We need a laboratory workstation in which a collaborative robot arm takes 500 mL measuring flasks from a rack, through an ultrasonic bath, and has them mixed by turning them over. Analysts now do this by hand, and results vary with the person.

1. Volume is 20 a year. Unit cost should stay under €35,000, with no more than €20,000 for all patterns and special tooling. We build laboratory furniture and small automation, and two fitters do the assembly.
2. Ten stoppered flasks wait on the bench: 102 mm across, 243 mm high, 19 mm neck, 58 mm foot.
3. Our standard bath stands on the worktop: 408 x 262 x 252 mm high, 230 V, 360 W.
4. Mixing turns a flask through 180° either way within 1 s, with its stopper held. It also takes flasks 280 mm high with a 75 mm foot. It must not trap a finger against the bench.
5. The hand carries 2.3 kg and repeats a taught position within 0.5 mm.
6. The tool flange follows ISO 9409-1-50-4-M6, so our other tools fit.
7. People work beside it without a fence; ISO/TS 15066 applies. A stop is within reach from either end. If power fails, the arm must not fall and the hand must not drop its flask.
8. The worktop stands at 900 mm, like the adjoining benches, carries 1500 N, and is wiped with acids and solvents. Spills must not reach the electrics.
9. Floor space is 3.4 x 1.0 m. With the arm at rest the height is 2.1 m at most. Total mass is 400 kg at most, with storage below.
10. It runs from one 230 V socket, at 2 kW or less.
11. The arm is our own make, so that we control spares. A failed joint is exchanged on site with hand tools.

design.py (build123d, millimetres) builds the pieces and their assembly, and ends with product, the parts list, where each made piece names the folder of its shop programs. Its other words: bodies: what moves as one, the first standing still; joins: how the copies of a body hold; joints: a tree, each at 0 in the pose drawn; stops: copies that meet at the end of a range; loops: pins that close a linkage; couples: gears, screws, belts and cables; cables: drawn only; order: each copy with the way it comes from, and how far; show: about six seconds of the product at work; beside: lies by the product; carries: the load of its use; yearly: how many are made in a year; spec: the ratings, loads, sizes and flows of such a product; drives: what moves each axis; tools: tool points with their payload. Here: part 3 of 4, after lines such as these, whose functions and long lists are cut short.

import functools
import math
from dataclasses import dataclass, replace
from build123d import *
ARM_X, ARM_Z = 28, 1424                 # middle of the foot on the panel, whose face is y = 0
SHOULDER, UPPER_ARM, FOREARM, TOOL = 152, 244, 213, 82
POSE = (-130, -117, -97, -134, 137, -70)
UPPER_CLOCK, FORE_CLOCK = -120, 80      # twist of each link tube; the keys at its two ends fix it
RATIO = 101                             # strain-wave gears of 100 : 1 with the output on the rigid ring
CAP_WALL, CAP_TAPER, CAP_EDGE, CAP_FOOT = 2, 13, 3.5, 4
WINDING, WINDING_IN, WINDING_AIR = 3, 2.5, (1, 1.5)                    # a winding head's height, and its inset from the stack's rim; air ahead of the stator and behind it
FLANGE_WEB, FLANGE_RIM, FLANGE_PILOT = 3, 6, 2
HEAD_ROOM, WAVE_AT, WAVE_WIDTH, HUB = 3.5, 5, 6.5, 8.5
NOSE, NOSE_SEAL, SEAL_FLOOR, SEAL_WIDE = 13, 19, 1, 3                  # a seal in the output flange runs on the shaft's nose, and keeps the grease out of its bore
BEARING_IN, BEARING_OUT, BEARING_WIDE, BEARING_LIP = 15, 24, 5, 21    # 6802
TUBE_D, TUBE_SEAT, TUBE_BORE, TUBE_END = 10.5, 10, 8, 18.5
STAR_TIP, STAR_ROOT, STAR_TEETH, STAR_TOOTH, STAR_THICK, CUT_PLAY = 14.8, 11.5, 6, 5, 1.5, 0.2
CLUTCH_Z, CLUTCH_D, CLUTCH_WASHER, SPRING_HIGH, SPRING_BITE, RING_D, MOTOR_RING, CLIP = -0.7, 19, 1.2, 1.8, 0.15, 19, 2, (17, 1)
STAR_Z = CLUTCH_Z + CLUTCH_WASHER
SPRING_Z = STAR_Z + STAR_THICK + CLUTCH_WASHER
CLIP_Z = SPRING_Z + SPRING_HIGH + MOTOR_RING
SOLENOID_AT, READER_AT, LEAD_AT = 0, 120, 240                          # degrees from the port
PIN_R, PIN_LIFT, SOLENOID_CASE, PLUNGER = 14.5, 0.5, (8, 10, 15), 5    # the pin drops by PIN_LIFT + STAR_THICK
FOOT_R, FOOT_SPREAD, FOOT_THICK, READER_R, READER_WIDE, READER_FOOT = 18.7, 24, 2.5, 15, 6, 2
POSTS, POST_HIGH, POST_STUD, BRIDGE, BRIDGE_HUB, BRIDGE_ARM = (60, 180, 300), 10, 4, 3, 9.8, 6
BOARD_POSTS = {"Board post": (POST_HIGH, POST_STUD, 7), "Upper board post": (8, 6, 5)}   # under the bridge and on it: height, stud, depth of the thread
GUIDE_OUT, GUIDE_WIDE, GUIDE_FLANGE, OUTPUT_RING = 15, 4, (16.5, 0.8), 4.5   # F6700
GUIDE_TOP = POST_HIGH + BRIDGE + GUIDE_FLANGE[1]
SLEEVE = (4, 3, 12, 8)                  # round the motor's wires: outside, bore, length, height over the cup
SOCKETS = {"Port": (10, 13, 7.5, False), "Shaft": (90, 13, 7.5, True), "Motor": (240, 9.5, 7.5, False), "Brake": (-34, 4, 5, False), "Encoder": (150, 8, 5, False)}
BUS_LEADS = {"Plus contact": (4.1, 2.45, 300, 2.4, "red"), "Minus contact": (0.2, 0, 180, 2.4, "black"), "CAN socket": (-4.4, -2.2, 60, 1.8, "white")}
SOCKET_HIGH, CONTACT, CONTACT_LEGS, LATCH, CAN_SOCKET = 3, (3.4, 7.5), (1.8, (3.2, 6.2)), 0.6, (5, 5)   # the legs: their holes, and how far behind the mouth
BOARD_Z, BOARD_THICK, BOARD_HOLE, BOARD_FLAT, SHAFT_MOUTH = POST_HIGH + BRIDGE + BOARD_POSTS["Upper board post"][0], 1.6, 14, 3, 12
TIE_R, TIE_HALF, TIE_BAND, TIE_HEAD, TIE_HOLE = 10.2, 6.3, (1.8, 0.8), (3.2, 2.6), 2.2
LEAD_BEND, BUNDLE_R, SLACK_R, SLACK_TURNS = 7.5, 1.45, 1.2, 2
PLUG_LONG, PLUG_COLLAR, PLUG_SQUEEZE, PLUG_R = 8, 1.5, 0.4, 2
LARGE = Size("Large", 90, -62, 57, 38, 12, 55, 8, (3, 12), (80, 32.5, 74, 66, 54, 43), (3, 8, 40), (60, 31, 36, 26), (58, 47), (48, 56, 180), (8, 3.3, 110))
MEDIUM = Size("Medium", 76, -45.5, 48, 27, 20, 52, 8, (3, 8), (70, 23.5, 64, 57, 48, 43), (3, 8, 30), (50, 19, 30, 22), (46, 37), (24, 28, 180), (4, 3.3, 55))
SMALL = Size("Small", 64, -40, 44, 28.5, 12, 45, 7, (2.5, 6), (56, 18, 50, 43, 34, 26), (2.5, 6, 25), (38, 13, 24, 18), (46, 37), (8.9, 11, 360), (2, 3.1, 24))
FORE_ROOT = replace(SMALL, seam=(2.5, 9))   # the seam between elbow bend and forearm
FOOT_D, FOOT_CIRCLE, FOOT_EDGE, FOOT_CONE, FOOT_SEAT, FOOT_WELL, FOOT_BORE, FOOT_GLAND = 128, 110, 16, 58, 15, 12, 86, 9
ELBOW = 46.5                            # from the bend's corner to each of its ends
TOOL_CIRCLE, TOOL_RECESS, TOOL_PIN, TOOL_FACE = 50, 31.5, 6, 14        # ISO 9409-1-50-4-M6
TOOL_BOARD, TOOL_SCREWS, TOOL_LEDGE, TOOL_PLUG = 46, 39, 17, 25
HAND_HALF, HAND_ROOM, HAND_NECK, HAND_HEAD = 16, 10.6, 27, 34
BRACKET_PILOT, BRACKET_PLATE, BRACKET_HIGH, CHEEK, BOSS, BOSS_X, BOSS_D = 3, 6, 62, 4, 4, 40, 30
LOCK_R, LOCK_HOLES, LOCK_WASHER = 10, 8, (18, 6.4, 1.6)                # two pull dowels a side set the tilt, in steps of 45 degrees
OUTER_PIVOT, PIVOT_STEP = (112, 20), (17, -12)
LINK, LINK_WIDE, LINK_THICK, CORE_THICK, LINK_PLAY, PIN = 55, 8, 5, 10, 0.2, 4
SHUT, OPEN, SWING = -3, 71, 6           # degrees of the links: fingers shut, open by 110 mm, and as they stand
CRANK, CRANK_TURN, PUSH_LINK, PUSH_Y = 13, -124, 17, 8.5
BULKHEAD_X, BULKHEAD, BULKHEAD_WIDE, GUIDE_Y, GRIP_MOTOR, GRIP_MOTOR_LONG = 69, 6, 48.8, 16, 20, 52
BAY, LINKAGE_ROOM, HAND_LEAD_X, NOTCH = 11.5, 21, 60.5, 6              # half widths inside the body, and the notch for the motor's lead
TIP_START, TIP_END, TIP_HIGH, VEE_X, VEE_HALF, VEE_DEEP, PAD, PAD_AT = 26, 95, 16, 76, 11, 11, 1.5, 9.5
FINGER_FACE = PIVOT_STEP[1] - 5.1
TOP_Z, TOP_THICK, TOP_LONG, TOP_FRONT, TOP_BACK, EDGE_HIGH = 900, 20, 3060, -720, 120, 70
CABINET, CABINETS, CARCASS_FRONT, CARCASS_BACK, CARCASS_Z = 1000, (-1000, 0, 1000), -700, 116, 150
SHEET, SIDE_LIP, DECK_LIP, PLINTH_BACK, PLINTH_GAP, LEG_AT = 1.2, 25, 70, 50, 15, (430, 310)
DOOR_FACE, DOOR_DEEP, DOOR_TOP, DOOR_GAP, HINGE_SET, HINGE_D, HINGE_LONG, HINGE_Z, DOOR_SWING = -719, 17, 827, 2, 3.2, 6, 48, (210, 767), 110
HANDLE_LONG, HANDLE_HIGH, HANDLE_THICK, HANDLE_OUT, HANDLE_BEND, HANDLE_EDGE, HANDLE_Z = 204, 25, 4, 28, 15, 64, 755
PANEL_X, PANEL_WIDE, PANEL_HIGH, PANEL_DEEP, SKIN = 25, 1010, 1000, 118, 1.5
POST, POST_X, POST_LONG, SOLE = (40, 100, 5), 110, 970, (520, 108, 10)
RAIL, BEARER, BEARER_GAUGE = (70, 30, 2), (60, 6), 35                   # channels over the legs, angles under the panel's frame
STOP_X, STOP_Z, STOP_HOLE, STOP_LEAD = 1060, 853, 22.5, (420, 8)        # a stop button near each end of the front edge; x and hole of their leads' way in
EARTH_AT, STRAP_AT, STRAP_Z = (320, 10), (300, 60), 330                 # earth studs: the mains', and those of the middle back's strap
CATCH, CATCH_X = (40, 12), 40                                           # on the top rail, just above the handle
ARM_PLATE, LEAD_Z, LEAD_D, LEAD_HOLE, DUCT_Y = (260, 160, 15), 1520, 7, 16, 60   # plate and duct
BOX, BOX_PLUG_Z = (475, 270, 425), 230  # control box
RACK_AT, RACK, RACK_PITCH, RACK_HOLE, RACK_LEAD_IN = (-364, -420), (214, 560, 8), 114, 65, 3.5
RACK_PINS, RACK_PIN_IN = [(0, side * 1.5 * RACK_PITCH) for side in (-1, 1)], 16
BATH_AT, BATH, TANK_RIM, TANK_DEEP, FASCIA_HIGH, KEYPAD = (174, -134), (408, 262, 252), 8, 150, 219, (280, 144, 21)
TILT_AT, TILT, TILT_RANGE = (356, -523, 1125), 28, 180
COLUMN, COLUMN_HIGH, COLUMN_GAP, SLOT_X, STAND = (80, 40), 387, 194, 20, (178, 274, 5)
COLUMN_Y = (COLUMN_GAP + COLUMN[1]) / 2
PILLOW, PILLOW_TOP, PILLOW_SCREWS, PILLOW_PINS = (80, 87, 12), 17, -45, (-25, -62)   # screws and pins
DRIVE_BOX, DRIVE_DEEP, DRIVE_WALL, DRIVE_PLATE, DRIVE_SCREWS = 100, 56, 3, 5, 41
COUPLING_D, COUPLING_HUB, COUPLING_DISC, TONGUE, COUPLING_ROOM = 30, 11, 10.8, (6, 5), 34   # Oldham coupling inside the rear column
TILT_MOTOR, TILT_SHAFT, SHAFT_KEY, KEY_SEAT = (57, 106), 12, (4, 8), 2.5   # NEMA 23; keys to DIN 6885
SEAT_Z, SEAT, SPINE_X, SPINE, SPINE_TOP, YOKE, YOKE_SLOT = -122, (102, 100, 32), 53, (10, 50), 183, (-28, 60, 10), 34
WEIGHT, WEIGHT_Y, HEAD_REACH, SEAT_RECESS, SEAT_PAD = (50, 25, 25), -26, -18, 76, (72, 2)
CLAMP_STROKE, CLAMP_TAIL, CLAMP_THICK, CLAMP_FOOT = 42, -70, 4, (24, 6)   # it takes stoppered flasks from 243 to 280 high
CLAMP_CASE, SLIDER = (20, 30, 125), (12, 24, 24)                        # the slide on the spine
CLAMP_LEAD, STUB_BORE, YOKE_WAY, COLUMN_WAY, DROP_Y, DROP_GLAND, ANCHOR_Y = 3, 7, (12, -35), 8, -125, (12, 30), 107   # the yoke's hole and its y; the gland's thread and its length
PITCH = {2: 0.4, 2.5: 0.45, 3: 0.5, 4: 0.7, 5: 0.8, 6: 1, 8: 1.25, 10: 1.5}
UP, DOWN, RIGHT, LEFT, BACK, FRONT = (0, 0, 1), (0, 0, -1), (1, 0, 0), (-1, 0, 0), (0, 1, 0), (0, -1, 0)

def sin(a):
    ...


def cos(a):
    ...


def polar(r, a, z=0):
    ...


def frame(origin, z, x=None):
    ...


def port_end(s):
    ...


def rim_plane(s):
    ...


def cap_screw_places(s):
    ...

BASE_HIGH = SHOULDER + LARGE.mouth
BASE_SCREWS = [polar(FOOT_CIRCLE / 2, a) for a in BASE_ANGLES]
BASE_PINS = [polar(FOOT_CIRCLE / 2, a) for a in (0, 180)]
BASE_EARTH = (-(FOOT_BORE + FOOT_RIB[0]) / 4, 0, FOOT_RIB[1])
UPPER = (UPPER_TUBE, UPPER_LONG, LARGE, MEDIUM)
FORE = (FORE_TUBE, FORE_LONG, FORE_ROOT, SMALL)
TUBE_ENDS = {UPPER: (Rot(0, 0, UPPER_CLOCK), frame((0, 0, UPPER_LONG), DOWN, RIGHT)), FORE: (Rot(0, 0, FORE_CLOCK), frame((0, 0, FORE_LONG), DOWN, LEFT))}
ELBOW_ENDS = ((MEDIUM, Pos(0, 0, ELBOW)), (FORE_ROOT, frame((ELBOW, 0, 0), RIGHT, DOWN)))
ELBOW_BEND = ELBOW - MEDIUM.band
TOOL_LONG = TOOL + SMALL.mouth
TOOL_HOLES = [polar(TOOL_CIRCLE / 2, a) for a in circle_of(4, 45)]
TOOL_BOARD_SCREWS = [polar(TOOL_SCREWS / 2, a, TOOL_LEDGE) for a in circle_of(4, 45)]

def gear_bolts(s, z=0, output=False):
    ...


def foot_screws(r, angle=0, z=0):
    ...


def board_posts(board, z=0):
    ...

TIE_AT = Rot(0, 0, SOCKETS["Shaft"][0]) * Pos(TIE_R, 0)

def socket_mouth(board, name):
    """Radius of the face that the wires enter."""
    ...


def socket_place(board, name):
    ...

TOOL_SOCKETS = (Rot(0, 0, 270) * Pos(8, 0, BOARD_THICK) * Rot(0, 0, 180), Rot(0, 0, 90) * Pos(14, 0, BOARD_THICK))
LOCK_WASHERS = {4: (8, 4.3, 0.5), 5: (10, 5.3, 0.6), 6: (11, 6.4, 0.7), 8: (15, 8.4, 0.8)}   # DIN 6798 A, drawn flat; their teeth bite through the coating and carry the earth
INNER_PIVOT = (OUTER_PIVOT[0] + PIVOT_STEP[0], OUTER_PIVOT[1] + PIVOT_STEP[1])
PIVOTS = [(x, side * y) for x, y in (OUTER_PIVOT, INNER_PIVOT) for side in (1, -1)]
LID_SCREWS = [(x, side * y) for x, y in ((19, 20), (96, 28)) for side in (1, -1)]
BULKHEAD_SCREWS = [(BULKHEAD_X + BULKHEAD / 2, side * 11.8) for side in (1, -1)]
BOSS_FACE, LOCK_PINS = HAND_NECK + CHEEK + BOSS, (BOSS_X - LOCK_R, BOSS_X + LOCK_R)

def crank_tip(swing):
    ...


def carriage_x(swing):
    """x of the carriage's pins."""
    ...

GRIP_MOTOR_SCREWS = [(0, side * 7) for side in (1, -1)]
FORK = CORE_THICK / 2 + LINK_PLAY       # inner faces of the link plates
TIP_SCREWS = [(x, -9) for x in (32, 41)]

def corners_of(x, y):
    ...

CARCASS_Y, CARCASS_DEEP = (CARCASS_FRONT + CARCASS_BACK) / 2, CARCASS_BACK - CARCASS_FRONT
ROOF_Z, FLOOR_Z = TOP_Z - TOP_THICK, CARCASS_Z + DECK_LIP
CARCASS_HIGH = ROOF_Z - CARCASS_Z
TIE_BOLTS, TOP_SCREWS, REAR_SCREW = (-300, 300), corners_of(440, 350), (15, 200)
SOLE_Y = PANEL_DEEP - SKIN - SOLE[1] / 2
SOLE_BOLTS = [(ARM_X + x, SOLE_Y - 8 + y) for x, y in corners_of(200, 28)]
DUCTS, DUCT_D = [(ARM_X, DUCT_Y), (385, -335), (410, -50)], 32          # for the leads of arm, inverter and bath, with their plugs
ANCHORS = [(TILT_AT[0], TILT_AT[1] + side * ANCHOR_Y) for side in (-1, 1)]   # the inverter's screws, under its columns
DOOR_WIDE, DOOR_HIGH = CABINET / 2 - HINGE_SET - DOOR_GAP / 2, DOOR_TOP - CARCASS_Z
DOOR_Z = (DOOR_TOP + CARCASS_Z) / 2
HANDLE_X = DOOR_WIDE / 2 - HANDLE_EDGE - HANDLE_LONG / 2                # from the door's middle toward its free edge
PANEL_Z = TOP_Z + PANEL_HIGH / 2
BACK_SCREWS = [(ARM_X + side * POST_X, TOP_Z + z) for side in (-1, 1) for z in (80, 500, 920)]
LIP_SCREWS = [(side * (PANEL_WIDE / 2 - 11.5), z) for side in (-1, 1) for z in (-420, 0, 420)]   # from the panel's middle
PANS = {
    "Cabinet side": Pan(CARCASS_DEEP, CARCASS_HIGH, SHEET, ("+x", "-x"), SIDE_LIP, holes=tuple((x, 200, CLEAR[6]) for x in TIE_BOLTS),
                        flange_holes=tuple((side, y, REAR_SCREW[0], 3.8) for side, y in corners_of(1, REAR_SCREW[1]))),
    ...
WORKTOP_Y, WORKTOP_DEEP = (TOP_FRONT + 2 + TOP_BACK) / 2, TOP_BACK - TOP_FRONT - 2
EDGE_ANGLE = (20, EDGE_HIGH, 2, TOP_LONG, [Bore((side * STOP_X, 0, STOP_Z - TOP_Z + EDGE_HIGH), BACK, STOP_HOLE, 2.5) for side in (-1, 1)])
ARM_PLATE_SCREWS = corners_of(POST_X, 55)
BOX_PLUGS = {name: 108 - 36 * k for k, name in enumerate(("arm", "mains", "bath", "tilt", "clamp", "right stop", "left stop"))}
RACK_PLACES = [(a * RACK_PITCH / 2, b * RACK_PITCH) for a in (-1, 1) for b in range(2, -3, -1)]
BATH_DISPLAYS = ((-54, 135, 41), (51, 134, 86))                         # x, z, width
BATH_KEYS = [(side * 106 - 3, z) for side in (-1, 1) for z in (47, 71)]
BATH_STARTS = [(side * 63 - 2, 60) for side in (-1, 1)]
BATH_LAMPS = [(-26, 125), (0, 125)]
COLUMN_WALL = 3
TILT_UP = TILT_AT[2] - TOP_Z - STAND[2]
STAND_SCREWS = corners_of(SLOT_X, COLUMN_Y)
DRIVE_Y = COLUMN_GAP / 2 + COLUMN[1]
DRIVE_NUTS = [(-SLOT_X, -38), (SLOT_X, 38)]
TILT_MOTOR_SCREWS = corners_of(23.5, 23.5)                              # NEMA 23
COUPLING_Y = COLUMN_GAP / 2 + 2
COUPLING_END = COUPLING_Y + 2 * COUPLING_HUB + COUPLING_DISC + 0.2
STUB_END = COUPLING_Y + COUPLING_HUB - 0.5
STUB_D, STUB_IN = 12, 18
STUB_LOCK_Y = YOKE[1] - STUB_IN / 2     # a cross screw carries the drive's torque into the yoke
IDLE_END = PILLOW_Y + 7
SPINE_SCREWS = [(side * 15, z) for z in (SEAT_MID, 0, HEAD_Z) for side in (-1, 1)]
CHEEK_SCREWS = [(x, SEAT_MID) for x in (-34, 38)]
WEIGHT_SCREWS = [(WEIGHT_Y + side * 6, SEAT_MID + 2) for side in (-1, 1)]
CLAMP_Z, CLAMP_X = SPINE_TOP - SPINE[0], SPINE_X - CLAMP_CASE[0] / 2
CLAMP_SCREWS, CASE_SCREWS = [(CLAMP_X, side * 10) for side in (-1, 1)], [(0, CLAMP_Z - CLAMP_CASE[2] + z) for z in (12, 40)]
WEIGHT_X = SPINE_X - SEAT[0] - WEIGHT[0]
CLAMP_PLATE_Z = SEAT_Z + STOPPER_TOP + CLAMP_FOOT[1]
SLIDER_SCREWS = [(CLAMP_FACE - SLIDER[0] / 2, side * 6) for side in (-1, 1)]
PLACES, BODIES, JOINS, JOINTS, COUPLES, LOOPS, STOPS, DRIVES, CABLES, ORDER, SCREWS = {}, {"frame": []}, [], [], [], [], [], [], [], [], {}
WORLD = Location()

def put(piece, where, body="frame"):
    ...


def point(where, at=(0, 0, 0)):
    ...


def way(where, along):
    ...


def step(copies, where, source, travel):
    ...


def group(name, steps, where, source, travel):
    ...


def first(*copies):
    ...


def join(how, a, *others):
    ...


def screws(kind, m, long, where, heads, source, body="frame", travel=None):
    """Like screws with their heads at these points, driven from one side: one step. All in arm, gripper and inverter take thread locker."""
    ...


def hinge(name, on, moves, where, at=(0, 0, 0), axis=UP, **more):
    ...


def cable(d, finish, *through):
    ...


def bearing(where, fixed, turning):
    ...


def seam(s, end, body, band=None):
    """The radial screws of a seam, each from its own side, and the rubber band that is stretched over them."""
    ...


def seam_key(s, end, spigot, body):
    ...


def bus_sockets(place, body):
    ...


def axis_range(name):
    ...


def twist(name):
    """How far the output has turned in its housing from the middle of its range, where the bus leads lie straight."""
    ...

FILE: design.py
def joint_module(name, s, at, body, end, output):
    """One joint without its cap, built aside. Its housing stands at at in body; its output flange sits in the seam end of the body output."""
    out, rotor, n = end * Pos(0, 0, -s.mouth), f"{name} rotor", s.name
    housing, cup, stator, plate_, ring = (put(f"{n} {piece}", at, body) for piece in ("housing", "motor cup", "stator", "front plate", "gear ring"))
    shaft, magnets, wave = (put(f"{n} {piece}", at, rotor) for piece in ("motor shaft", "rotor", "wave generator"))
    spline, flange, tube = (put(f"{n} {piece}", out, output) for piece in ("gear output", "output flange", "cable tube"))
    slide = put(f"{n} slide ring", end, output)
    seal, nose_seal = put("Shaft seal", at * Pos(0, 0, s.gear_back + 0.2), body), put("Nose seal", out * frame((0, 0, s.front + SEAL_FLOOR + SEAL_WIDE), DOWN), output)
    fore, aft = bearing(at * Pos(0, 0, s.gear_back + HUB - BEARING_WIDE), body, rotor), bearing(at * Pos(0, 0, s.wall), body, rotor)
    back, lead = at * Pos(0, 0, s.back), at * Rot(0, 0, LEAD_AT)
    clutch = [put(piece, back * Pos(0, 0, z), f"{name} star" if piece == "Brake star" else rotor) for piece, z in (
        ("Clutch washer", CLUTCH_Z), ("Brake star", STAR_Z), ("Clutch washer", STAR_Z + STAR_THICK), (f"{n} clutch spring", SPRING_Z), ("Motor encoder ring", SPRING_Z + SPRING_HIGH))]
    clip, sleeve = put("Retaining ring", back * Pos(0, 0, CLIP_Z), rotor), put("Lead sleeve", lead * Pos(s.lead_r, 0, s.back + SLEEVE[3] - SLEEVE[2]), body)
    brake = [put(piece, back * Rot(0, 0, SOLENOID_AT), body) for piece in ("Brake solenoid", "Brake pin")]
    lower, upper = ([put(piece, back * Pos(p) * Rot(0, 0, a), body) for p, a in zip(board_posts(s.board, z), POSTS)] for piece, z in zip(BOARD_POSTS, (0, POST_HIGH + BRIDGE)))
    kind, endless = "Large" if s is LARGE else "Small", name == AXES[-1]
    bridge, head = put(f"{kind} encoder bridge", back * Pos(0, 0, POST_HIGH), body), back * Rot(0, 0, READER_AT) * Pos(0, 0, POST_HIGH + BRIDGE)
    guide = put("Guide outer ring", back * Pos(0, 0, GUIDE_TOP), body), put("Guide inner ring", back * Pos(0, 0, GUIDE_TOP - GUIDE_WIDE), output)
    hub = back * Rot(0, 0, LEAD_AT - 15) * Pos(0, 0, GUIDE_TOP)
    reader, output_ring = put("Encoder reader", head, body), put("Output encoder ring", hub, output)
    deck = at * Pos(0, 0, s.board_z)
    board = put("Slip ring drive board" if endless else f"{kind} drive board", deck, body)
    sockets = [copy for k in (["Port"] if endless else ["Port", "Shaft"]) for copy in bus_sockets(deck * socket_place(s.board, k), body)]
    sockets += [put("Large motor socket" if k == "Motor" and s is LARGE else f"{k} socket", deck * socket_place(s.board, k), body) for k in ("Motor", "Brake", "Encoder")]
    join("glue", cup, stator, sleeve), join("glue", shaft, magnets), join("glue", tube, flange), join("solder", board, *sockets)
    join("press", cup, aft[0]), join("press", plate_, fore[0], seal), join("press", shaft, fore[1], aft[1], wave), join("press", bridge, guide[0]), join("press", flange, nose_seal)
    mouth, soldered = out * Pos(0, 0, s.back + TUBE_END), [first(board), step(sockets, at, UP, 10)]
    if endless:     # ribs hold the slip ring's case in the tube; it pulls out with the board
        slip = put("Slip ring case", mouth, output), put("Slip ring core", back * Pos(0, 0, TUBE_END), body)
        join("press", tube, slip[0]), join("solder", board, slip[1])
        soldered, lining, anchors = soldered + [step(slip, at, UP, 40)], [], []
    else:           # the bus leads are threaded and plugged, then held at both ends of their twist
        bush, tie = put("Tube bush", mouth, output), put("Cable tie", deck * TIE_AT, body)
        plug = put("Lead plug", at * Rot(0, 0, SOCKETS["Shaft"][0] + twist(name)) * Pos(0, 0, s.front - FLANGE_WEB), output)
        join("press", tube, bush, plug), join("tie", tie, board)
        lining, anchors = [step(bush, at, UP, 60)], [{"put": [tie], "in_place": "tied"}, step(plug, at, DOWN, 20)]

    (m, _, long), far = s.gear_screws, 140
    motor = [first(cup), step(sleeve, at, UP, 20), step(aft, at, DOWN, far), step(stator, at, DOWN, far),
             *group(f"{name} shaft", [first(shaft), step(magnets, at, DOWN, far)], at, DOWN, far),
             *group(f"{name} front plate", [first(plate_), step(fore, at, UP, 20)], at, DOWN, far),   # a sleeve presses on the inner ring, through the seal's empty seat
             step(seal, at, DOWN, far),
             *(step(copy, at, UP, 30) for copy in clutch), {"put": [clip], "in_place": "wound"}]
    encoder = [first(bridge), step(guide, at, UP, 20), step(reader, at, UP, 20), screws("Cap screw", 2, 5, head, foot_screws(READER_R, 0, READER_FOOT), UP, body)]
    steps = [first(housing), *group(f"{name} motor", motor, at, DOWN, far), step([ring, spline, wave], at, DOWN, far),
             screws("Cap screw", m, long, at, gear_bolts(s, s.front + HEAD_ROOM), DOWN, body),
             *group(f"{name} output", [first(flange), step(tube, at, UP, 20), step(nose_seal, at, UP, far)], at, DOWN, far),
             screws("Cap screw", m, 8, out, gear_bolts(s, s.front - FLANGE_WEB, True), DOWN, output), step(slide, at, DOWN, 20), seam_key(s, end, flange, output),
             step(brake, at, UP, 60), screws("Cap screw", 2, 6, back, foot_screws(FOOT_R, SOLENOID_AT, FOOT_THICK), UP, body, 60), step(lower, at, UP, 60),
             *group(f"{name} encoder", encoder, at, UP, 60), step(upper, at, UP, 60), step(output_ring, at, UP, 60),
             screws("Set screw", 2, 4, hub, [(TUBE_SEAT / 2 - 0.015 + 4, 0, OUTPUT_RING - 2)], RIGHT, output, 8), *lining,
             *group(f"{name} board", soldered, at, UP, 60), screws("Cap screw", 2.5, 5, deck, board_posts(s.board, BOARD_THICK), UP, body, 40), *anchors]

    housing_moves = name in HOUSING_MOVES
    hinge(name, *((output, body) if housing_moves else (body, output)), at, **({} if endless else {"range": axis_range(name)}))
    hinge(rotor, body, rotor, at, (0, 0, s.stator))
    hinge(f"{name} clutch", rotor, f"{name} star", back, (0, 0, STAR_Z + STAR_THICK / 2), holds_by=[clutch[2], clutch[1]])
    COUPLES.append({"follows": rotor, "drive": name, "ratio": -RATIO if housing_moves else RATIO, "between": [wave, ring if housing_moves else spline], "unit": True})
    DRIVES.append({"joint": name, "by": [stator, magnets], "rated": s.drive[0], "peak": s.drive[1], "speed": s.drive[2], "brake": True})

    def to_socket(k, y=0):
        turn_, mouth = at * Rot(0, 0, SOCKETS[k][0]), socket_mouth(s.board, k)
        return (body, turn_, (mouth + 4.8, y, wire_z(s) - 4.8), UP), (body, turn_, (mouth, y, wire_z(s)), LEFT)
    root = s.stack_end + WINDING * (s.lead_r < s.motor[0] / 2 - WINDING_IN)
    for k, colour in ((-1, "blue"), (0, "white"), (1, "orange")):   # the three phases, from the rear winding head or beside it
        x, y, _ = polar(0.65, 120 * k)
        cable(1.1, f"{colour} plastic", *((body, lead, (s.lead_r + x, y, z), UP) for z in (root, s.back + SLEEVE[3])), *to_socket("Motor", 1.5 * k))
    for k, colour in ((-1, "red"), (1, "black")):
        cable(0.9, f"{colour} plastic", (body, back * Rot(0, 0, SOLENOID_AT), (17 + k / 2, -SOLENOID_CASE[1] / 2, 12), FRONT), *to_socket("Brake", k / 2))
    cable(1.2, "grey plastic", (body, head, (READER_R, READER_WIDE / 2, -6), (0.5, 1, 0)), *to_socket("Encoder"))
    return steps


def close_joint(s, at, body):
    """Once the joint is wired to its neighbours."""
    cap, gasket = put(f"{s.name} cap", at, body), put(f"{s.name} gasket", at * Location(rim_plane(s)), body)
    return [step(gasket, at, UP, 40), step(cap, at, UP, 40), screws("Cap screw", 2.5, 10, at, [(x, y, z + CAP_FOOT) for x, y, z in cap_screw_places(s)], UP, body, 40)]


def wire_z(s):
    return s.board_z + BOARD_THICK + SOCKET_HIGH / 2 + 0.1


def through_port(s, at, body, plug, y):
    """From the board's port socket, down beside the motor, and out along the port."""
    side, mouth = at * Rot(0, 0, SOCKETS["Port"][0]), socket_mouth(s.board, "Port")
    r, z = max(mouth + 7.6, s.cup_d / 2 + 3), wire_z(s)
    straight = [(body, side, (r - 7.6, plug, z), RIGHT)] if r - 7.6 > mouth + 1 else []
    return [(body, side, (mouth, plug, z), RIGHT), *straight, (body, side, (r, plug, z - 7.6), DOWN), (body, side, (r, plug, 12), DOWN), (body, at, (r + 12, y, 0), RIGHT)]


def through_shaft(name, s, at, body, output, plug, clock):
    """From the board's shaft socket under its cable tie, and in a slack helix down the cable tube to the plug in its far mouth."""
    side, z, end, count = at * Rot(0, 0, SOCKETS["Shaft"][0]), wire_z(s), s.front - FLANGE_WEB, 4 * SLACK_TURNS
    top, low = z - LEAD_BEND, end + PLUG_LONG

    def helix(t):
        bundle = Vector(polar(BUNDLE_R + (PLUG_R - BUNDLE_R) * t ** 8, clock + twist(name) * t, top + (low - top) * t))
        return bundle + Vector(polar(SLACK_R * min(1, 4 * t, 4 - 4 * t), 360 * SLACK_TURNS * t))
    above = Vector(polar(BUNDLE_R, clock, z))
    heading = (above - Vector(TIE_R, -plug, z)).normalized()
    coil = [(body if 2 * k <= count else output, side, tuple(helix(k / count)), tuple(helix(k / count + 0.01) - helix(k / count - 0.01))) for k in range(1, count)]
    return [(body, side, (SHAFT_MOUTH, -plug, z), LEFT), (body, side, tuple(above - heading * LEAD_BEND), tuple(heading)), (body, side, tuple(helix(0)), DOWN), *coil,
            *((output, side, polar(PLUG_R, clock + twist(name), height), DOWN) for height in (low, end - PLUG_COLLAR))]


def backward(run):
    return [(body, where, at, tuple(-v for v in along)) for body, where, at, along in reversed(run)]


AXES = ("base", "shoulder", "elbow", "wrist 1", "wrist 2", "wrist 3")
HOUSING_MOVES = AXES[:2]
BASE = Pos(ARM_X, 0, ARM_Z) * Rot(90, 0, 0)
J1 = BASE * Pos(0, 0, SHOULDER) * Rot(0, 0, POSE[0])
J2 = J1 * port_end(LARGE) * Rot(0, 0, POSE[1]) * Pos(0, 0, -LARGE.mouth)
J3 = J2 * Pos(UPPER_ARM, 0, 0) * Rot(0, 0, 180) * Rot(UPPER_CLOCK, 0, 0)
BEND = J3 * Pos(0, 0, MEDIUM.mouth - ELBOW) * Rot(0, 0, POSE[2])
J4 = BEND * Pos(FOREARM, 0, 0) * Rot(0, 180, 0) * Rot(FORE_CLOCK, 0, 0)
J5 = J4 * Pos(0, 0, SMALL.mouth - SMALL.port) * Rot(0, 0, POSE[3]) * Rot(0, -90, 0)
J6 = J5 * Pos(0, 0, SMALL.mouth - SMALL.port) * Rot(0, 0, POSE[4]) * Rot(0, -90, 0)
FLANGE = J6 * Pos(0, 0, -TOOL) * Rot(0, 0, POSE[5])
HAND = FLANGE * Rot(0, 90, 0)


def lay_arm():
    base, gland, earth = put("Base", BASE), put("Base gland", BASE * frame((0, FOOT_D / 2, FOOT_GLAND), BACK)), BASE * frame(BASE_EARTH, DOWN, RIGHT)
    foot = [first(base), step(gland, BASE, BACK, 30), step(put("Base earth terminal", earth), earth, UP, 50), screws("Cap screw", 3, 6, earth, [(0, 0, 1)], UP, travel=50)]
    ORDER.extend([*group("base", foot, BASE, UP, 60), screws("Cap screw", 6, 30, BASE, [(x, y, FOOT_SEAT) for x, y, _ in BASE_SCREWS], UP, travel=100)])
    foot, elbow_in, elbow_out, tool_end = BASE * Pos(0, 0, BASE_HIGH), BEND * ELBOW_ENDS[0][1], BEND * ELBOW_ENDS[1][1], FLANGE * Pos(0, 0, TOOL_LONG)
    joints = ((LARGE, J1, "turret"), (LARGE, J2, "upper arm"), (MEDIUM, J3, "upper arm"), (SMALL, J4, "forearm"), (SMALL, J5, "first wrist"), (SMALL, J6, "second wrist"))
    ports = [at * port_end(s) for s, at, _ in joints]

    def link_tube(piece, tube, root, body):
        at = root * TUBE_ENDS[tube][0].inverse()
        copy = put(piece, at, body)
        return [first(copy), *(seam_key(s, at * end, copy, body) for s, end in zip(tube[2:], TUBE_ENDS[tube]))]
    ORDER.extend(group("base joint", joint_module("base", *joints[0], foot, "frame"), foot, UP, 30) + seam(LARGE, foot, "frame", "Base band"))
    ORDER.extend(group("shoulder joint", joint_module("shoulder", *joints[1], ports[0], "turret"), ports[0], UP, 30) + seam(LARGE, ports[0], "turret"))
    elbow = [*joint_module("elbow", *joints[2], elbow_in, "forearm"), step(put("Elbow bend", BEND, "forearm"), elbow_in, DOWN, 30), *seam(MEDIUM, elbow_in, "forearm")]
    elbow += group("upper arm tube", link_tube("Upper arm tube", UPPER, ports[1], "upper arm"), ports[2], UP, 30) + seam(MEDIUM, ports[2], "upper arm")
    ORDER.extend(group("elbow with upper arm", elbow, ports[1], UP, 30) + seam(LARGE, ports[1], "upper arm"))
    ORDER.extend(group("forearm tube", link_tube("Forearm tube", FORE, elbow_out, "forearm"), elbow_out, UP, 30) + seam(FORE_ROOT, elbow_out, "forearm"))
    for k, end, output in ((3, ports[4], "first wrist"), (4, ports[5], "second wrist"), (5, tool_end, "hand")):
        ORDER.extend(group(f"{AXES[k]} joint", joint_module(AXES[k], *joints[k], end, output), ports[k], DOWN, 30) + seam(SMALL, ports[k], joints[k][2]))
    deck = FLANGE * Pos(0, 0, TOOL_LEDGE)
    flange, board, plug = put("Tool flange", FLANGE, "hand"), put("Tool board", deck, "hand"), put("Tool connector", FLANGE * frame((0, 63 / 2, TOOL_PLUG), BACK), "hand")
    sockets = [copy for place in TOOL_SOCKETS for copy in bus_sockets(deck * place, "hand")]
    join("solder", board, *sockets)
    tool = [first(flange), *group("tool board", [first(board), step(sockets, FLANGE, UP, 10)], FLANGE, UP, 40),
            screws("Cap screw", 2.5, 6, FLANGE, [(x, y, z + BOARD_THICK) for x, y, z in TOOL_BOARD_SCREWS], UP, "hand", 40), step(plug, FLANGE, BACK, 20)]
    ORDER.extend(group("tool flange", tool, FLANGE, DOWN, 30) + seam(SMALL, tool_end, "hand"))
    for joint in joints:
        ORDER.extend(close_joint(*joint))

    gland_end, slip_z = FOOT_D / 2 - 8, SMALL.back + TUBE_END - 22
    for plug, y, clock, d, colour in BUS_LEADS.values():
        finish, entry = f"{colour} plastic", (0, plug, SOCKET_HIGH / 2 + 0.1)
        port = [through_port(*joint, plug, y) for joint in joints]
        shaft = [through_shaft(name, *joint, output, plug, clock) for name, joint, output in zip(AXES, joints, ("frame", "turret", "forearm", "first wrist", "second wrist"))]
        cable(d, finish, ("frame", BASE, (y, gland_end, FOOT_GLAND), FRONT), ("frame", BASE, (y, 42, FOOT_GLAND), FRONT), ("frame", BASE, (y, 4, 50), (0, -0.2, 1)), *backward(shaft[0]))
        cable(d, finish, *port[0][:-1], *backward(shaft[1]))
        cable(d, finish, *port[1], *backward(port[2]))
        cable(d, finish, *shaft[2], ("forearm", BEND, (ELBOW_BEND, y, 0), RIGHT), *backward(port[3]))
        cable(d, finish, *shaft[3], *backward(port[4][:-1]))
        cable(d, finish, *shaft[4], *backward(port[5][:-1]))
        cable(1.2, finish, ("hand", FLANGE, (y, 0, TOOL + slip_z), DOWN), ("hand", deck, (y, 0, 13), DOWN), ("hand", deck * TOOL_SOCKETS[0], entry, LEFT))
        cable(1.2, finish, ("hand", deck * TOOL_SOCKETS[1], entry, RIGHT), ("hand", FLANGE, (-0.6 * y, 24.5, TOOL_PLUG - 1), BACK))
    cable(2.4, "green plastic", ("frame", BASE, (0, gland_end, FOOT_GLAND + 2.3), FRONT), ("frame", BASE, (0, 42, FOOT_GLAND + 2.3), FRONT), ("frame", BASE, (-4, 14, 30), (0, -1, 0.5)), ("frame", earth, (15, 0, 2.5), LEFT))


def lay_gripper():
    def part(piece, where=Location(), body="hand"):
        return put(piece, HAND * where, body)
    bracket, shell, lid = part("Gripper bracket"), part("Gripper body"), part("Gripper lid")
    wall, x = frame((BULKHEAD_X, 0, 0), RIGHT, BACK), carriage_x(SWING)
    bulkhead, motor, screw = part("Gripper bulkhead", wall), part("Grip motor", wall), part("Lead screw", wall, "lead screw")
    guides = [part("Guide pin", wall * Pos(side * GUIDE_Y, 0)) for side in (1, -1)]
    carriage = part("Carriage", Pos(x, 0), "carriage")
    pivots = [part("Pivot pin", Pos(px, py, -HAND_HALF)) for px, py in PIVOTS]
    join("press", bulkhead, *guides), join("press", lid, *pivots)
    drive = [first(bulkhead), step(guides, HAND, RIGHT, 20), step([motor, screw], HAND, LEFT, 50),
             screws("Sunk screw", 2.5, 10, HAND * wall, [(a, b, BULKHEAD - 0.05) for a, b in GRIP_MOTOR_SCREWS], UP, "hand", 40), step(carriage, HAND, RIGHT, 40)]
    fingers, tip, low = [], crank_tip(SWING), -FORK - LINK_THICK
    for hand, flip in (("far", Location()), ("near", Rot(180, 0, 0))):
        side, names = HAND * flip, [f"{hand} {n}" for n in ("outer link", "inner link", "finger", "push link")]
        outer, inner = (side * Pos(*p) * Rot(0, 0, SWING) for p in (OUTER_PIVOT, INNER_PIVOT))
        knuckle = side * Pos(Vector(*OUTER_PIVOT) + Vector(polar(LINK, SWING)))
        rod_at = side * Pos(x, PUSH_Y) * Rot(0, 0, math.degrees(math.atan2(tip[1] - PUSH_Y, tip[0] - x)))
        plates = [[put(piece, at * Pos(0, 0, z), body) for piece, at, body in (("Outer link", outer, names[0]), ("Inner link", inner, names[1]))] for z in (low, FORK)]
        spacers = [put("Link spacer", at * Pos(0, 0, -FORK), body) for at, body in ((outer, names[0]), (inner, names[1]))]
        pins = [put("Link pin", at * Pos(p[0], p[1], -10), body) for at, p, body in ((outer, (LINK, 0), names[0]), (outer, polar(CRANK, CRANK_TURN), names[0]), (inner, (LINK, 0), names[1]))]
        nut_pin, push = put("Link pin", rod_at * Pos(0, 0, -10), "carriage"), put("Push link", rod_at * Pos(0, 0, -CORE_THICK / 2), names[3])
        carrier, finger = put("Finger carrier", knuckle * Pos(0, 0, -CORE_THICK / 2), names[2]), put("Fingertip", knuckle, names[2])
        slope = math.degrees(math.atan2(VEE_DEEP, VEE_HALF))
        pads = [put("Finger pad", knuckle * Pos(VEE_X, FINGER_FACE + VEE_DEEP) * Rot(0, 0, -k * slope) * frame((k * PAD_AT, 0, 0), FRONT, RIGHT), names[2]) for k in (1, -1)]
        cover = put("Finger cover", outer, names[0])
        for pair in plates:
            join("press", pair[0], *pins[:2]), join("press", pair[1], pins[2]), join("glue", pair[0], cover)
        join("press", carriage, nut_pin), join("glue", finger, *pads)
        tip_steps = [first(carrier), step(finger, side, RIGHT, 30), screws("Button screw", 3, 10, knuckle, [(*p, TIP_HIGH / 2) for p in TIP_SCREWS], UP, names[2]), step(pads, side, FRONT, 20)]
        steps = [first(plates[0][0]), step(pins[:2], side, UP, 30), step(push, side, UP, 30), *group(f"{hand} fingertip", tip_steps, side, UP, 30), step(plates[0][1], side, DOWN, 30),
                 step(pins[2], side, UP, 30), step([*spacers, cover], side, UP, 30), step(plates[1], side, UP, 30)]
        fingers += [*group(f"{hand} finger", steps, side, RIGHT, 60), step(nut_pin, HAND, UP, 30)]
        hinge(names[0], "hand", names[0], outer), hinge(names[1], "hand", names[1], inner), hinge(names[2], names[0], names[2], knuckle), hinge(names[3], "carriage", names[3], rod_at)
        LOOPS.append({"between": [names[1], names[2]], "at": point(knuckle, (*PIVOT_STEP, 0)), "axis": way(side, UP)})
        LOOPS.append({"between": [names[3], names[0]], "at": point(side, (*tip, 0)), "axis": way(side, UP)})
    under = 0.1 - HAND_HALF
    steps = [first(lid), step(pivots, HAND, UP, 40), *group("linkage", drive + fingers, HAND, UP, 50), screws("Sunk screw", 3, 12, HAND, [(*p, under) for p in BULKHEAD_SCREWS], DOWN, "hand"),
             step(part("Lead bush", frame((HAND_LEAD_X, HAND_NECK - 3, NOTCH / 2 - HAND_ROOM), BACK, RIGHT)), HAND, UP, 20),
             step(shell, HAND, UP, 50), screws("Sunk screw", 3, 12, HAND, [(*p, under) for p in LID_SCREWS], DOWN, "hand")]
    dowel = part("Tool pin", frame((BRACKET_PLATE, 0, -TOOL_CIRCLE / 2), LEFT))
    join("press", bracket, dowel)
    ORDER.extend([*group("bracket", [first(bracket), step(dowel, HAND, LEFT, 20)], HAND, RIGHT, 20),
                  screws("Button screw", 6, 12, HAND, [(BRACKET_PLATE, y, -px) for px, y, _ in TOOL_HOLES], RIGHT, "hand", 70), *group("gripper", steps, HAND, RIGHT, 80)])
    for side, source in ((1, BACK), (-1, FRONT)):   # the washer keeps the dowels in
        ORDER.extend([step([part("Lock pin", frame((px, side * BOSS_FACE, 0), (0, -side, 0))) for px in LOCK_PINS], HAND, source, 20),
                      step(part("Large washer M6", frame((BOSS_X, side * BOSS_FACE, 0), source)), HAND, source, 10),
                      screws("Button screw", 6, 18, HAND, [(BOSS_X, side * (BOSS_FACE + LOCK_WASHER[2]), 0)], source, "hand")])
    JOINTS.append({"name": "grip", "type": "slide", "on": "hand", "moves": "carriage", "at": point(HAND, (x - 8, 0, 0)), "axis": way(HAND, RIGHT),
                   "range": [round(carriage_x(SHUT) - x + 0.02, 2), round(carriage_x(OPEN) - x, 2)]})
    hinge("lead screw", "hand", "lead screw", HAND, (BULKHEAD_X, 0, 0), RIGHT)
    COUPLES.append({"follows": "lead screw", "drive": "grip", "ratio": -360 / PITCH[6], "between": [screw, carriage]})
    DRIVES.append({"joint": "grip", "by": [motor, screw], "rated": 480, "peak": 550, "speed": 12})   # 40 N at each pad; they close at 40 to 130 mm/s; the screw locks itself
    z, bend = NOTCH / 2 - HAND_ROOM, 12.5   # the motor's own lead, with its plug, is laid into the notch before the body goes on
    cable(4, "grey plastic", ("hand", FLANGE, (0, 63 / 2 + 8, TOOL_PLUG), BACK), ("hand", HAND, (-10, 55, -2), RIGHT), ("hand", HAND, (HAND_LEAD_X - 18, 49, z), RIGHT),
          ("hand", HAND, (HAND_LEAD_X, HAND_NECK + 4, z), FRONT), ("hand", HAND, (HAND_LEAD_X, HAND_NECK, z), FRONT), ("hand", HAND, (HAND_LEAD_X - bend, HAND_NECK - bend, z), LEFT),
          ("hand", HAND, (38, HAND_NECK - bend, z), LEFT), ("hand", HAND, (23, 6.5, z), (-1, -1.2, 0)))


BOX_AT = Pos(0, -150, FLOOR_Z)
EARTH, STRAP = Pos(*EARTH_AT, FLOOR_Z) * Rot(0, 0, -90), Pos(*STRAP_AT, FLOOR_Z) * Rot(0, 0, 180)


def box_socket(name):
    """Down past the socket, through a drip loop, and up into it."""
    x, y = BOX[0] / 2 + 25, BOX_PLUGS[name]
    return [("frame", BOX_AT, (x + 140, y, BOX_PLUG_Z + 20), DOWN), ("frame", BOX_AT, (x + 95, y, BOX_PLUG_Z - 40), LEFT), ("frame", BOX_AT, (x, y, BOX_PLUG_Z), LEFT)]


def down_duct(k):
    return [("frame", WORLD, (*DUCTS[k], z), DOWN) for z in (TOP_Z + 20, TOP_Z - 34)]


def earth_point(at, sheet):
    """A stud welded to bare steel, with its ring terminal and nut."""
    stud = put("Earth stud", at)
    join("weld", stud, sheet)
    return [step(stud, at, UP, 20), step(put("Earth terminal", at * Pos(0, 0, 1)), at, UP, 20), step(put("Nut M6", at * Pos(0, 0, 2)), at, UP, 20)]


def lock_washers(m, places, source, travel=20):
    return step([put(f"Lock washer M{m}", frame(at, source)) for at in places], WORLD, source, travel)


def sheet_screws(places):
    return [lock_washers(5, places, BACK), step([put("Sheet screw", frame((x, y + LOCK_WASHERS[5][2], z), BACK)) for x, y, z in places], WORLD, BACK, 30)]

def lay_bench():
    middle = CARCASS_Z + CARCASS_HIGH / 2
    for c in CABINETS:
        sides = [put("Cabinet side", frame((c - k * CABINET / 2, CARCASS_Y, middle), (k, 0, 0), (0, k, 0))) for k in (1, -1)]
        floor, roof = (put(piece, frame((c, CARCASS_Y, z), DOWN, RIGHT)) for piece, z in (("Cabinet floor", FLOOR_Z), ("Cabinet roof" if c else "Middle roof", ROOF_Z)))
        plinth = put("Plinth", frame((c, CARCASS_FRONT + PLINTH_BACK, FLOOR_Z - SHEET - PANS["Plinth"].high / 2), BACK, RIGHT))
        for side in sides:      # spot welds
            join("weld", side, floor, roof)
        rails = [put("Leg rail", frame((c, CARCASS_Y + k * LEG_AT[1], FLOOR_Z - SHEET), DOWN, RIGHT)) for k in (-1, 1)]
        bearers = [put("Bearer", frame((x - BEARER_GAUGE, CARCASS_Y, ROOF_Z - SHEET), DOWN, BACK)) for x, _ in SOLE_BOLTS[::2] if not c]
        join("weld", floor, plinth, *rails), join("weld", roof, *bearers)
        lid = group("middle roof", [first(roof), step(bearers, WORLD, DOWN, 100)], WORLD, UP, 100) if bearers else [step(roof, WORLD, UP, 100)]
        feet = [Pos(c + x, CARCASS_Y + y) for x, y in corners_of(*LEG_AT)]
        steps = [first(floor), step(rails, WORLD, DOWN, 100), step(plinth, WORLD, DOWN, 100), step(sides[0], WORLD, LEFT, 50), step(sides[1], WORLD, RIGHT, 50), *lid]
        for k, piece in ((1, "Left door"), (-1, "Right door")):
            body, x, pin_x = f"door {len(STOPS) + 1}", c - k * (DOOR_GAP + DOOR_WIDE) / 2, c - k * (CABINET / 2 - HINGE_SET)
            leaf, handle = put(piece, frame((x, DOOR_FACE, DOOR_Z), BACK, RIGHT), body), put("Handle", Pos(x + k * HANDLE_X, DOOR_FACE, HANDLE_Z), body)
            pins = [Pos(pin_x, DOOR_FACE - HINGE_SET, z) * Rot(0, 90 - 90 * k, 0) for z in HINGE_Z]
            hinges = [(put("Hinge frame leaf", at), put("Hinge door leaf", at, body)) for at in pins]
            catch = put("Door catch", frame((c - k * CATCH_X, CARCASS_FRONT + SHEET, ROOF_Z - DECK_LIP + 1 + CATCH[1] / 2), FRONT, RIGHT))
            join("weld", leaf, handle, *(h[1] for h in hinges)), join("weld", sides[k < 0], *(h[0] for h in hinges)), join("glue", roof, catch)
            steps += [step(catch, WORLD, FRONT, 20)] + group(body, [first(leaf), step(handle, WORLD, FRONT, 20), *(step(h, WORLD, (-k, 0, 0), 40) for h in hinges)], WORLD, FRONT, 40)
            hinge(body, "frame", body, pins[0], axis=DOWN, range=[0, DOOR_SWING], holds_by="hand")
            STOPS.append({"joint": body, "at": 0, "between": [leaf, catch]})
        steps += [step([put("Levelling leg", at) for at in feet], WORLD, DOWN, 40), step([put("Nut M10", at * Pos(0, 0, FLOOR_Z)) for at in feet], WORLD, UP, 25)]
        if not c:
            box = put("Control box", BOX_AT)
            grommets = [put("Lead grommet", frame((k * STOP_LEAD[0], CARCASS_FRONT + SHEET, STOP_Z), BACK)) for k in (-1, 1)]
            join("rests", box, floor)
            steps += [*earth_point(EARTH, floor), *earth_point(STRAP, floor), step(grommets, WORLD, FRONT, 10), step(box, WORLD, BACK, 450)]
        ORDER.extend(group(f"cabinet {CABINETS.index(c) + 1}", steps, WORLD, UP, 900))
    ties = [(k * CABINET / 2, CARCASS_Y + y, middle + 200) for k in (-1, 1) for y in TIE_BOLTS]
    grip = SHEET + LOCK_WASHERS[6][2]
    ORDER.extend([lock_washers(6, [(x + SHEET, y, z) for x, y, z in ties], RIGHT), screws("Cap screw", 6, 12, WORLD, [(x + grip, y, z) for x, y, z in ties], RIGHT),
                  lock_washers(6, [(x - SHEET, y, z) for x, y, z in ties], LEFT), step([put("Nut M6", frame((x - grip, y, z), LEFT)) for x, y, z in ties], WORLD, LEFT, 20)])
    top, edge = put("Worktop", Pos(0, WORKTOP_Y, ROOF_Z)), put("Front edge", Pos(0, TOP_FRONT, TOP_Z - EDGE_HIGH))
    stops = [frame((k * STOP_X, TOP_FRONT, STOP_Z), FRONT, RIGHT) for k in (-1, 1)]
    buttons = [step([put("Stop button", at) for at in stops], WORLD, FRONT, 30),    # nutted and wired through the hatches, from inside the cabinets
               step([put("Stop button nut", at * Pos(0, 0, -EDGE_ANGLE[2] - 4)) for at in stops], WORLD, BACK, 100)]
    glands = [put("Duct gland", Pos(x, y, TOP_Z)) for x, y in DUCTS]
    join("glue", top, edge)
    ORDER.extend([step(top, WORLD, UP, 50), step([put("Tapping screw", frame((c + x, CARCASS_Y + y, ROOF_Z - SHEET), DOWN)) for c in CABINETS for x, y in TOP_SCREWS], WORLD, DOWN, 100),
                  step(edge, WORLD, FRONT, 40), *buttons, step(glands[0], WORLD, UP, 40)])

    sole = put("Sole plate", Pos(ARM_X, SOLE_Y, TOP_Z))
    posts = [put("Panel post", Pos(ARM_X + k * POST_X, SKIN + ARM_PLATE[2] + POST[1] / 2, TOP_Z + SOLE[2])) for k in (-1, 1)]
    join("weld", sole, *posts)
    over, under = ([(x, y, z) for x, y in SOLE_BOLTS] for z in (TOP_Z + SOLE[2], ROOF_Z - SHEET - BEARER[1]))
    arm_plate, pins = put("Arm plate", BASE * Pos(0, 0, -SKIN - ARM_PLATE[2])), [put("Base pin", BASE * Pos(x, y, -14)) for x, y, _ in BASE_PINS]
    front, lid = put("Panel front", frame((PANEL_X, 0, PANEL_Z), BACK, RIGHT)), put("Panel top", frame((PANEL_X, (PANEL_DEEP - SKIN) / 2, TOP_Z + PANEL_HIGH), DOWN, RIGHT))
    join("press", arm_plate, *pins), join("weld", front, lid)
    teeth, backs = LOCK_WASHERS[8][2], [(x, PANEL_DEEP, z) for x, z in BACK_SCREWS]
    ORDER.extend([*group("panel frame", [first(sole), step(posts, WORLD, UP, 20)], WORLD, UP, 40), lock_washers(8, over, UP), screws("Cap screw", 8, 50, WORLD, [(x, y, z + teeth) for x, y, z in over], UP),
                  lock_washers(8, under, DOWN, 100), step([put("Nut M8", frame((x, y, z - teeth), DOWN)) for x, y, z in under], WORLD, DOWN, 100),
                  step(arm_plate, BASE, UP, 30), screws("Sunk screw", 5, 20, BASE, [(x, y, -SKIN - 0.2) for x, y in ARM_PLATE_SCREWS], UP), step(pins, BASE, UP, 30),
                  *group("panel front", [first(front), step(lid, WORLD, UP, 30)], WORLD, FRONT, 150), step(put("Panel grommet", frame((ARM_X, 0, LEAD_Z), BACK)), WORLD, FRONT, 10),
                  step(glands[1:], WORLD, UP, 40), step([put("Duct nut", Pos(x, y, ROOF_Z - SHEET - 6)) for x, y in DUCTS], WORLD, DOWN, 100),
                  step(put("Panel back", frame((PANEL_X, PANEL_DEEP - SKIN, PANEL_Z), BACK, RIGHT)), WORLD, BACK, 20),
                  lock_washers(4, backs, BACK), screws("Button screw", 4, 8, WORLD, [(x, y + LOCK_WASHERS[4][2], z) for x, y, z in backs], BACK),
                  *sheet_screws([(PANEL_X + x, PANEL_DEEP, PANEL_Z + z) for x, z in LIP_SCREWS])])
    # The arm's lead is fixed in the base's gland; its slim plugs pass grommet and gland one by one
    gland, bend = FOOT_D / 2 + 14, 22
    arc = [("frame", BASE, (0, gland + bend * sin(a), FOOT_GLAND - bend * (1 - cos(a))), (0, cos(a), -sin(a))) for a in (0, 60, 90)]
    cable(LEAD_D, "white plastic", ("frame", BASE, (0, FOOT_D / 2 - 8, FOOT_GLAND), BACK), *arc, ("frame", BASE, (0, gland - 25, -DUCT_Y), FRONT), *down_duct(0),
          ("frame", WORLD, (220, 20, 740), (1, -0.2, -0.3)), *box_socket("arm"))
    for k, name, at in zip((-1, 1), ("left stop", "right stop"), stops):   # behind the front edge, and in through the middle cabinet's top rail
        x, y = k * STOP_LEAD[0], TOP_FRONT + 5
        over_box = [("frame", WORLD, (100, -480, 760), (1, 0.2, -0.1))] if k < 0 else []
        cable(4, "grey plastic", ("frame", at, (-k * 10.5, 0, -10), (-k, 0, 0)), ("frame", WORLD, (x + k * 13, y, STOP_Z), (-k, 0, 0)), ("frame", WORLD, (x, y + 13, STOP_Z), BACK),
              ("frame", WORLD, (x, y + 30, STOP_Z), BACK), *over_box, *box_socket(name))
    cable(3.5, "green plastic", ("frame", BOX_AT, (BOX[0] / 2, BOX_PLUGS["mains"], 40), RIGHT), ("frame", EARTH, (50, 0, 8), LEFT), ("frame", EARTH, (18, 0, 2.5), LEFT))


SAMPLE, CARRY_ABOUT = 4, (-540, 90)     # the arm takes the front left flask, the farthest, next; the centre of the arc on which it goes to the bath


def lay_stations():
    rack_at, top = Pos(*RACK_AT, TOP_Z), "Worktop-1"
    rack, pins = put("Flask rack", rack_at), [put("Rack pin", rack_at * Pos(x, y, -RACK_PIN_IN)) for x, y in RACK_PINS]
    flasks = [[put(piece, rack_at * Pos(*p), "sample" if k == SAMPLE else "frame") for piece in ("Flask", "Stopper")] for k, p in enumerate(RACK_PLACES[:-1])]
    join("rests", rack, top), join("glue", top, *pins)
    for k, (flask, stopper) in enumerate(flasks):
        join("press", flask, stopper), join("rests", flask, *[top] * (k != SAMPLE))   # a stopper is wedged in its taper by hand
    # The flask is free and the fingers carry it by friction
    JOINTS.append({"name": "sample", "type": "turn-slide", "on": "frame", "moves": "sample", "at": [*CARRY_ABOUT, TOP_Z], "axis": UP, "range": {"slide": [0, 262], "turn": [0, 60]},
                   "loose": True, "after": {"base": -90, "sample.slide": 262}})
    at = Pos(*BATH_AT, TOP_Z)
    face = at * frame((0, -BATH[1] / 2, 0), FRONT, RIGHT)
    bath = [put("Bath", at), put("Bath fascia", face * Pos(0, FASCIA_HIGH / 2)), put("Bath keypad", face * Pos(-2, KEYPAD[2] + KEYPAD[1] / 2, 1)),
            *(put(piece, face * Pos(x, z, 1.5)) for piece, (x, z, _) in zip(("Heat display", "Time display"), BATH_DISPLAYS)),
            *(put("Bath key", face * Pos(x, z, 1.5)) for x, z in BATH_KEYS), *(put("Bath start key", face * Pos(x, z, 1.5)) for x, z in BATH_STARTS),
            *(put("Bath lamp", face * Pos(x, z, 1.5)) for x, z in BATH_LAMPS)]
    join("rests", bath[0], top)
    ORDER.extend([step(pins, WORLD, UP, 20), step(rack, WORLD, UP, 20), step([f for f, _ in flasks], WORLD, UP, 20), step([s for _, s in flasks], WORLD, UP, 30), step(bath, WORLD, UP, 20)])
    cable(LEAD_D, "black rubber", ("frame", at, (BATH[0] / 2, DUCTS[2][1] - BATH_AT[1], 54), RIGHT), *down_duct(2), *box_socket("bath"))


def lay_inverter():
    at = Pos(TILT_AT)
    cradle, stand_at = at * Rot(0, TILT, 0), Pos(*TILT_AT[:2], TOP_Z)

    def part(piece, where=Location(), body="cradle"):
        return put(piece, cradle * where, body)
    yoke, seat, spine, arm, weight = map(part, ("Cradle yoke", "Cradle seat", "Spine", "Clamp arm", "Counterweight"))
    pad, stubs = part("Seat pad", Pos(0, 0, SEAT_Z - SEAT_PAD[1])), [put(piece, at * frame((0, 0, 0), z, RIGHT), "cradle") for piece, z in (("Drive stub", BACK), ("Idle stub", FRONT))]
    clamp = part("Clamp actuator"), part("Clamp slider", body="clamp")
    presser = [part(piece, Pos(0, 0, CLAMP_PLATE_Z), "clamp") for piece in ("Clamp plate", "Clamp foot")]
    sunk = CLAMP_PLATE_Z + CLAMP_THICK - 0.1
    fixing = [screws("Sunk screw", 3, 10, cradle, [(x, y, sunk) for x, y in SLIDER_SCREWS], UP, "clamp"), screws("Sunk screw", 4, 8, cradle, [(0, 0, sunk)], UP, "clamp")]
    flask, stopper = part("Flask", Pos(0, 0, SEAT_Z)), part("Stopper", Pos(0, 0, SEAT_Z))
    plug = put("Stub plug", at * frame((0, -IDLE_END, 0), BACK), "cradle")
    join("press", yoke, *stubs), join("press", stubs[1], plug), join("glue", seat, pad), join("rests", flask, pad, yoke), join("press", flask, stopper)   # the clamp holds the flask on its pad
    lock = screws("Cap screw", 4, 12, cradle, [(0, STUB_LOCK_Y, YOKE[2])], UP, "cradle")
    swing = [first(spine), *group("yoke", [first(yoke), step(stubs[0], at, BACK, 30), step(stubs[1], at, FRONT, 30), lock], cradle, LEFT, 20), step([seat, arm], cradle, LEFT, 20),
             screws("Sunk screw", 4, 20, cradle, [(SPINE_X + SPINE[0] - 0.1, y, z) for y, z in SPINE_SCREWS], RIGHT, "cradle"), step(pad, cradle, UP, 20), step(weight, cradle, LEFT, 20),
             screws("Cap screw", 5, 60, cradle, [(WEIGHT_X, y, z) for y, z in WEIGHT_SCREWS], LEFT, "cradle"),
             *group("clamp", [first(*clamp), step(presser[0], cradle, LEFT, 20), fixing[0], step(presser[1], cradle, DOWN, 15), fixing[1]], cradle, LEFT, 110),
             screws("Sunk screw", 4, 20, cradle, [(SPINE_X + SPINE[0] - 0.1, y, z) for y, z in CASE_SCREWS], RIGHT, "cradle"),
             screws("Cap screw", 3, 16, cradle, [(x, y, SPINE_TOP) for x, y in CLAMP_SCREWS], UP, "cradle"), step(plug, at, FRONT, 15)]
    for k, source in ((1, BACK), (-1, FRONT)):
        swing += [step(part("Seat cheek", frame((0, k * SEAT[1] / 2 + 4 * (k > 0), 0), FRONT, RIGHT)), cradle, source, 15),
                  screws("Button screw", 4, 12, cradle, [(x, k * (SEAT[1] / 2 + 4), z) for x, z in CHEEK_SCREWS], source, "cradle")]
    drive, drive_deep = at * frame((0, DRIVE_Y, 0), BACK, RIGHT), DRIVE_PLATE + DRIVE_DEEP
    for k, piece, stub in ((1, "Drive column", stubs[0]), (-1, "Idle column", stubs[1])):
        foot, face = stand_at * Pos(0, k * COLUMN_Y, STAND[2]), at * frame((0, k * COLUMN_GAP / 2, 0), (0, -k, 0), (k, 0, 0))
        column, cap, pillow = put(piece, foot), put("Column cap", foot * Pos(0, 0, COLUMN_HIGH)), put("Bearing plate", face)
        rings = bearing(face * Pos(0, 0, PILLOW[2] - BEARING_WIDE), "frame", "cradle")
        nuts = [put("Slot nut", face * Pos(side * SLOT_X, PILLOW_SCREWS, -2.5)) for side in (-1, 1)] + [put("Slot nut", drive * Pos(x, y, -2.5)) for x, y in DRIVE_NUTS if k > 0]
        pins = [put("Plate pin", face * Pos(0, y, PILLOW[2] - 16)) for y in PILLOW_PINS]
        join("glue", column, cap), join("press", pillow, rings[0], *pins), join("press", stub, rings[1])
        way_in = [step(put("Column grommet", face * Pos(0, 0, -COLUMN_WALL)), face, UP, 10)] if k < 0 else []
        steps = [first(column), step(nuts, WORLD, UP, 300), step(cap, WORLD, UP, 20), *way_in, *group(f"{piece} bearing", [first(pillow), step(rings, face, UP, 20), step(pins, face, UP, 20)], face, UP, 20),
                 screws("Sunk screw", 5, 20, face, [(side * SLOT_X, PILLOW_SCREWS, PILLOW[2] - 0.1) for side in (-1, 1)], UP)]
        swing += group(piece, steps, WORLD, (0, k, 0), 100)
    line, flange = at * frame((0, 0, 0), BACK, RIGHT), drive * Rot(0, 0, 90) * Pos(0, 0, DRIVE_PLATE)
    stand, motor, shaft = put("Inverter plate", stand_at), put("Tilt motor", flange), put("Tilt motor shaft", flange, "cradle")
    hubs = [put("Coupling hub", where, "cradle") for where in (line * Pos(0, 0, COUPLING_Y), line * frame((0, 0, COUPLING_END), DOWN, BACK))]
    key, disc = put("Shaft key", line * Pos(0, 0, STUB_END - SHAFT_KEY[1]), "cradle"), put("Coupling disc", line * Pos(0, 0, COUPLING_Y + COUPLING_HUB + 0.1), "cradle")
    join("press", shaft, hubs[1])   # the stub's hub slides on its key, shut in between shoulder and disc
    geared = [first(put("Drive front plate", drive)), step([motor, shaft], drive, UP, 40), screws("Sunk screw", 4, 12, drive, [(x, y, 0.1) for x, y in TILT_MOTOR_SCREWS], DOWN), step(hubs[1], drive, DOWN, 20)]
    swing += [step(stand, WORLD, DOWN, 20), screws("Sunk screw", 5, 16, stand_at, [(x, y, 0.1) for x, y in STAND_SCREWS], DOWN),
              *(step(copy, drive, UP, 45) for copy in (hubs[0], key, disc)), *group("tilt motor", geared, drive, UP, 40), screws("Cap screw", 5, 12, drive, [(x, y, DRIVE_PLATE) for x, y in DRIVE_NUTS], UP),
              step(put("Drive housing", drive * Pos(0, 0, DRIVE_PLATE)), drive, UP, 110), step(put("Drive rear plate", drive * Pos(0, 0, drive_deep)), drive, UP, 60),
              screws("Cap screw", 4, 65, drive, [(x, y, drive_deep + DRIVE_PLATE) for x, y in corners_of(DRIVE_SCREWS, DRIVE_SCREWS)], UP)]
    lift, out = Vector(way(cradle, UP)), Vector(way(cradle, LEFT))
    anchors = screws("Cap screw", 5, 30, WORLD, [(x, y, ROOF_Z - SHEET) for x, y in ANCHORS], DOWN)["put"]
    gland = frame((TILT_AT[0], TILT_AT[1] + DROP_Y, ROOF_Z - SHEET), DOWN)   # it screws into the inverter's plate from inside the cabinet
    ORDER.extend([*group("inverter", swing, WORLD, UP, 50), *({"put": some, "path": [[0, 0, -150], [0, 850, 0]]} for some in (anchors, [put("Column gland", gland)])),
                  {"group": "flask", "steps": [first(flask), step(stopper, cradle, UP, 30)]},
                  {"put": ["@flask"], "path": [list(out * 2), list(lift * 4.5), list(out * 130)], "aside": {copy: list(lift * 10) for copy in BODIES["clamp"]}}])
    hinge("tilt", "frame", "cradle", at, axis=BACK, range=[-TILT_RANGE - TILT, TILT_RANGE - TILT])
    JOINTS.append({"name": "clamp", "type": "slide", "on": "cradle", "moves": "clamp", "at": point(cradle, (CLAMP_X, 0, CLAMP_PLATE_Z - SLIDER[2] / 2)), "axis": way(cradle, UP), "range": [0, CLAMP_STROKE]})
    STOPS.append({"joint": "clamp", "at": CLAMP_STROKE, "between": [presser[0], arm]})
    # The actuator has 3 mm more below 0, for a shorter flask; its range here ends on the stopper
    DRIVES.append({"joint": "tilt", "by": [motor, shaft], "rated": 4, "peak": 5, "speed": 240, "brake": True})
    DRIVES.append({"joint": "clamp", "by": list(clamp), "rated": 40, "peak": 60, "speed": 20})
    cable(LEAD_D, "black rubber", ("frame", drive, (TILT_MOTOR[0] / 2 - 1.5, 0, drive_deep + 25), RIGHT), ("frame", drive, (56, 40, drive_deep + 22), BACK), *down_duct(1), *box_socket("tilt"))
    seat_y, inside, bend = STUB_IN - YOKE[1], -COLUMN_GAP / 2 - COLUMN_WALL - 2, YOKE[2] - 0.5
    cable(CLAMP_LEAD, "black rubber", ("cradle", cradle, (CLAMP_X, -8, CLAMP_Z - CLAMP_CASE[2]), DOWN), ("cradle", cradle, (CLAMP_X / 2, -20, 29), (-1, -0.6, -0.3)),
          ("cradle", cradle, (0, seat_y + bend, bend), DOWN), ("cradle", cradle, (0, seat_y, 0), FRONT), ("cradle", cradle, (0, -IDLE_END - PLUG_COLLAR, 0), FRONT),
          ("frame", at, (0, inside, 0), FRONT), ("frame", at, (0, DROP_Y, DROP_Y - inside), DOWN), ("frame", at, (4, DROP_Y + 12, -TILT_UP / 2), DOWN),
          ("frame", gland, (0, 0, -DROP_GLAND[1] - 10), UP), ("frame", gland, (0, 0, 20), UP), *box_socket("clamp"))
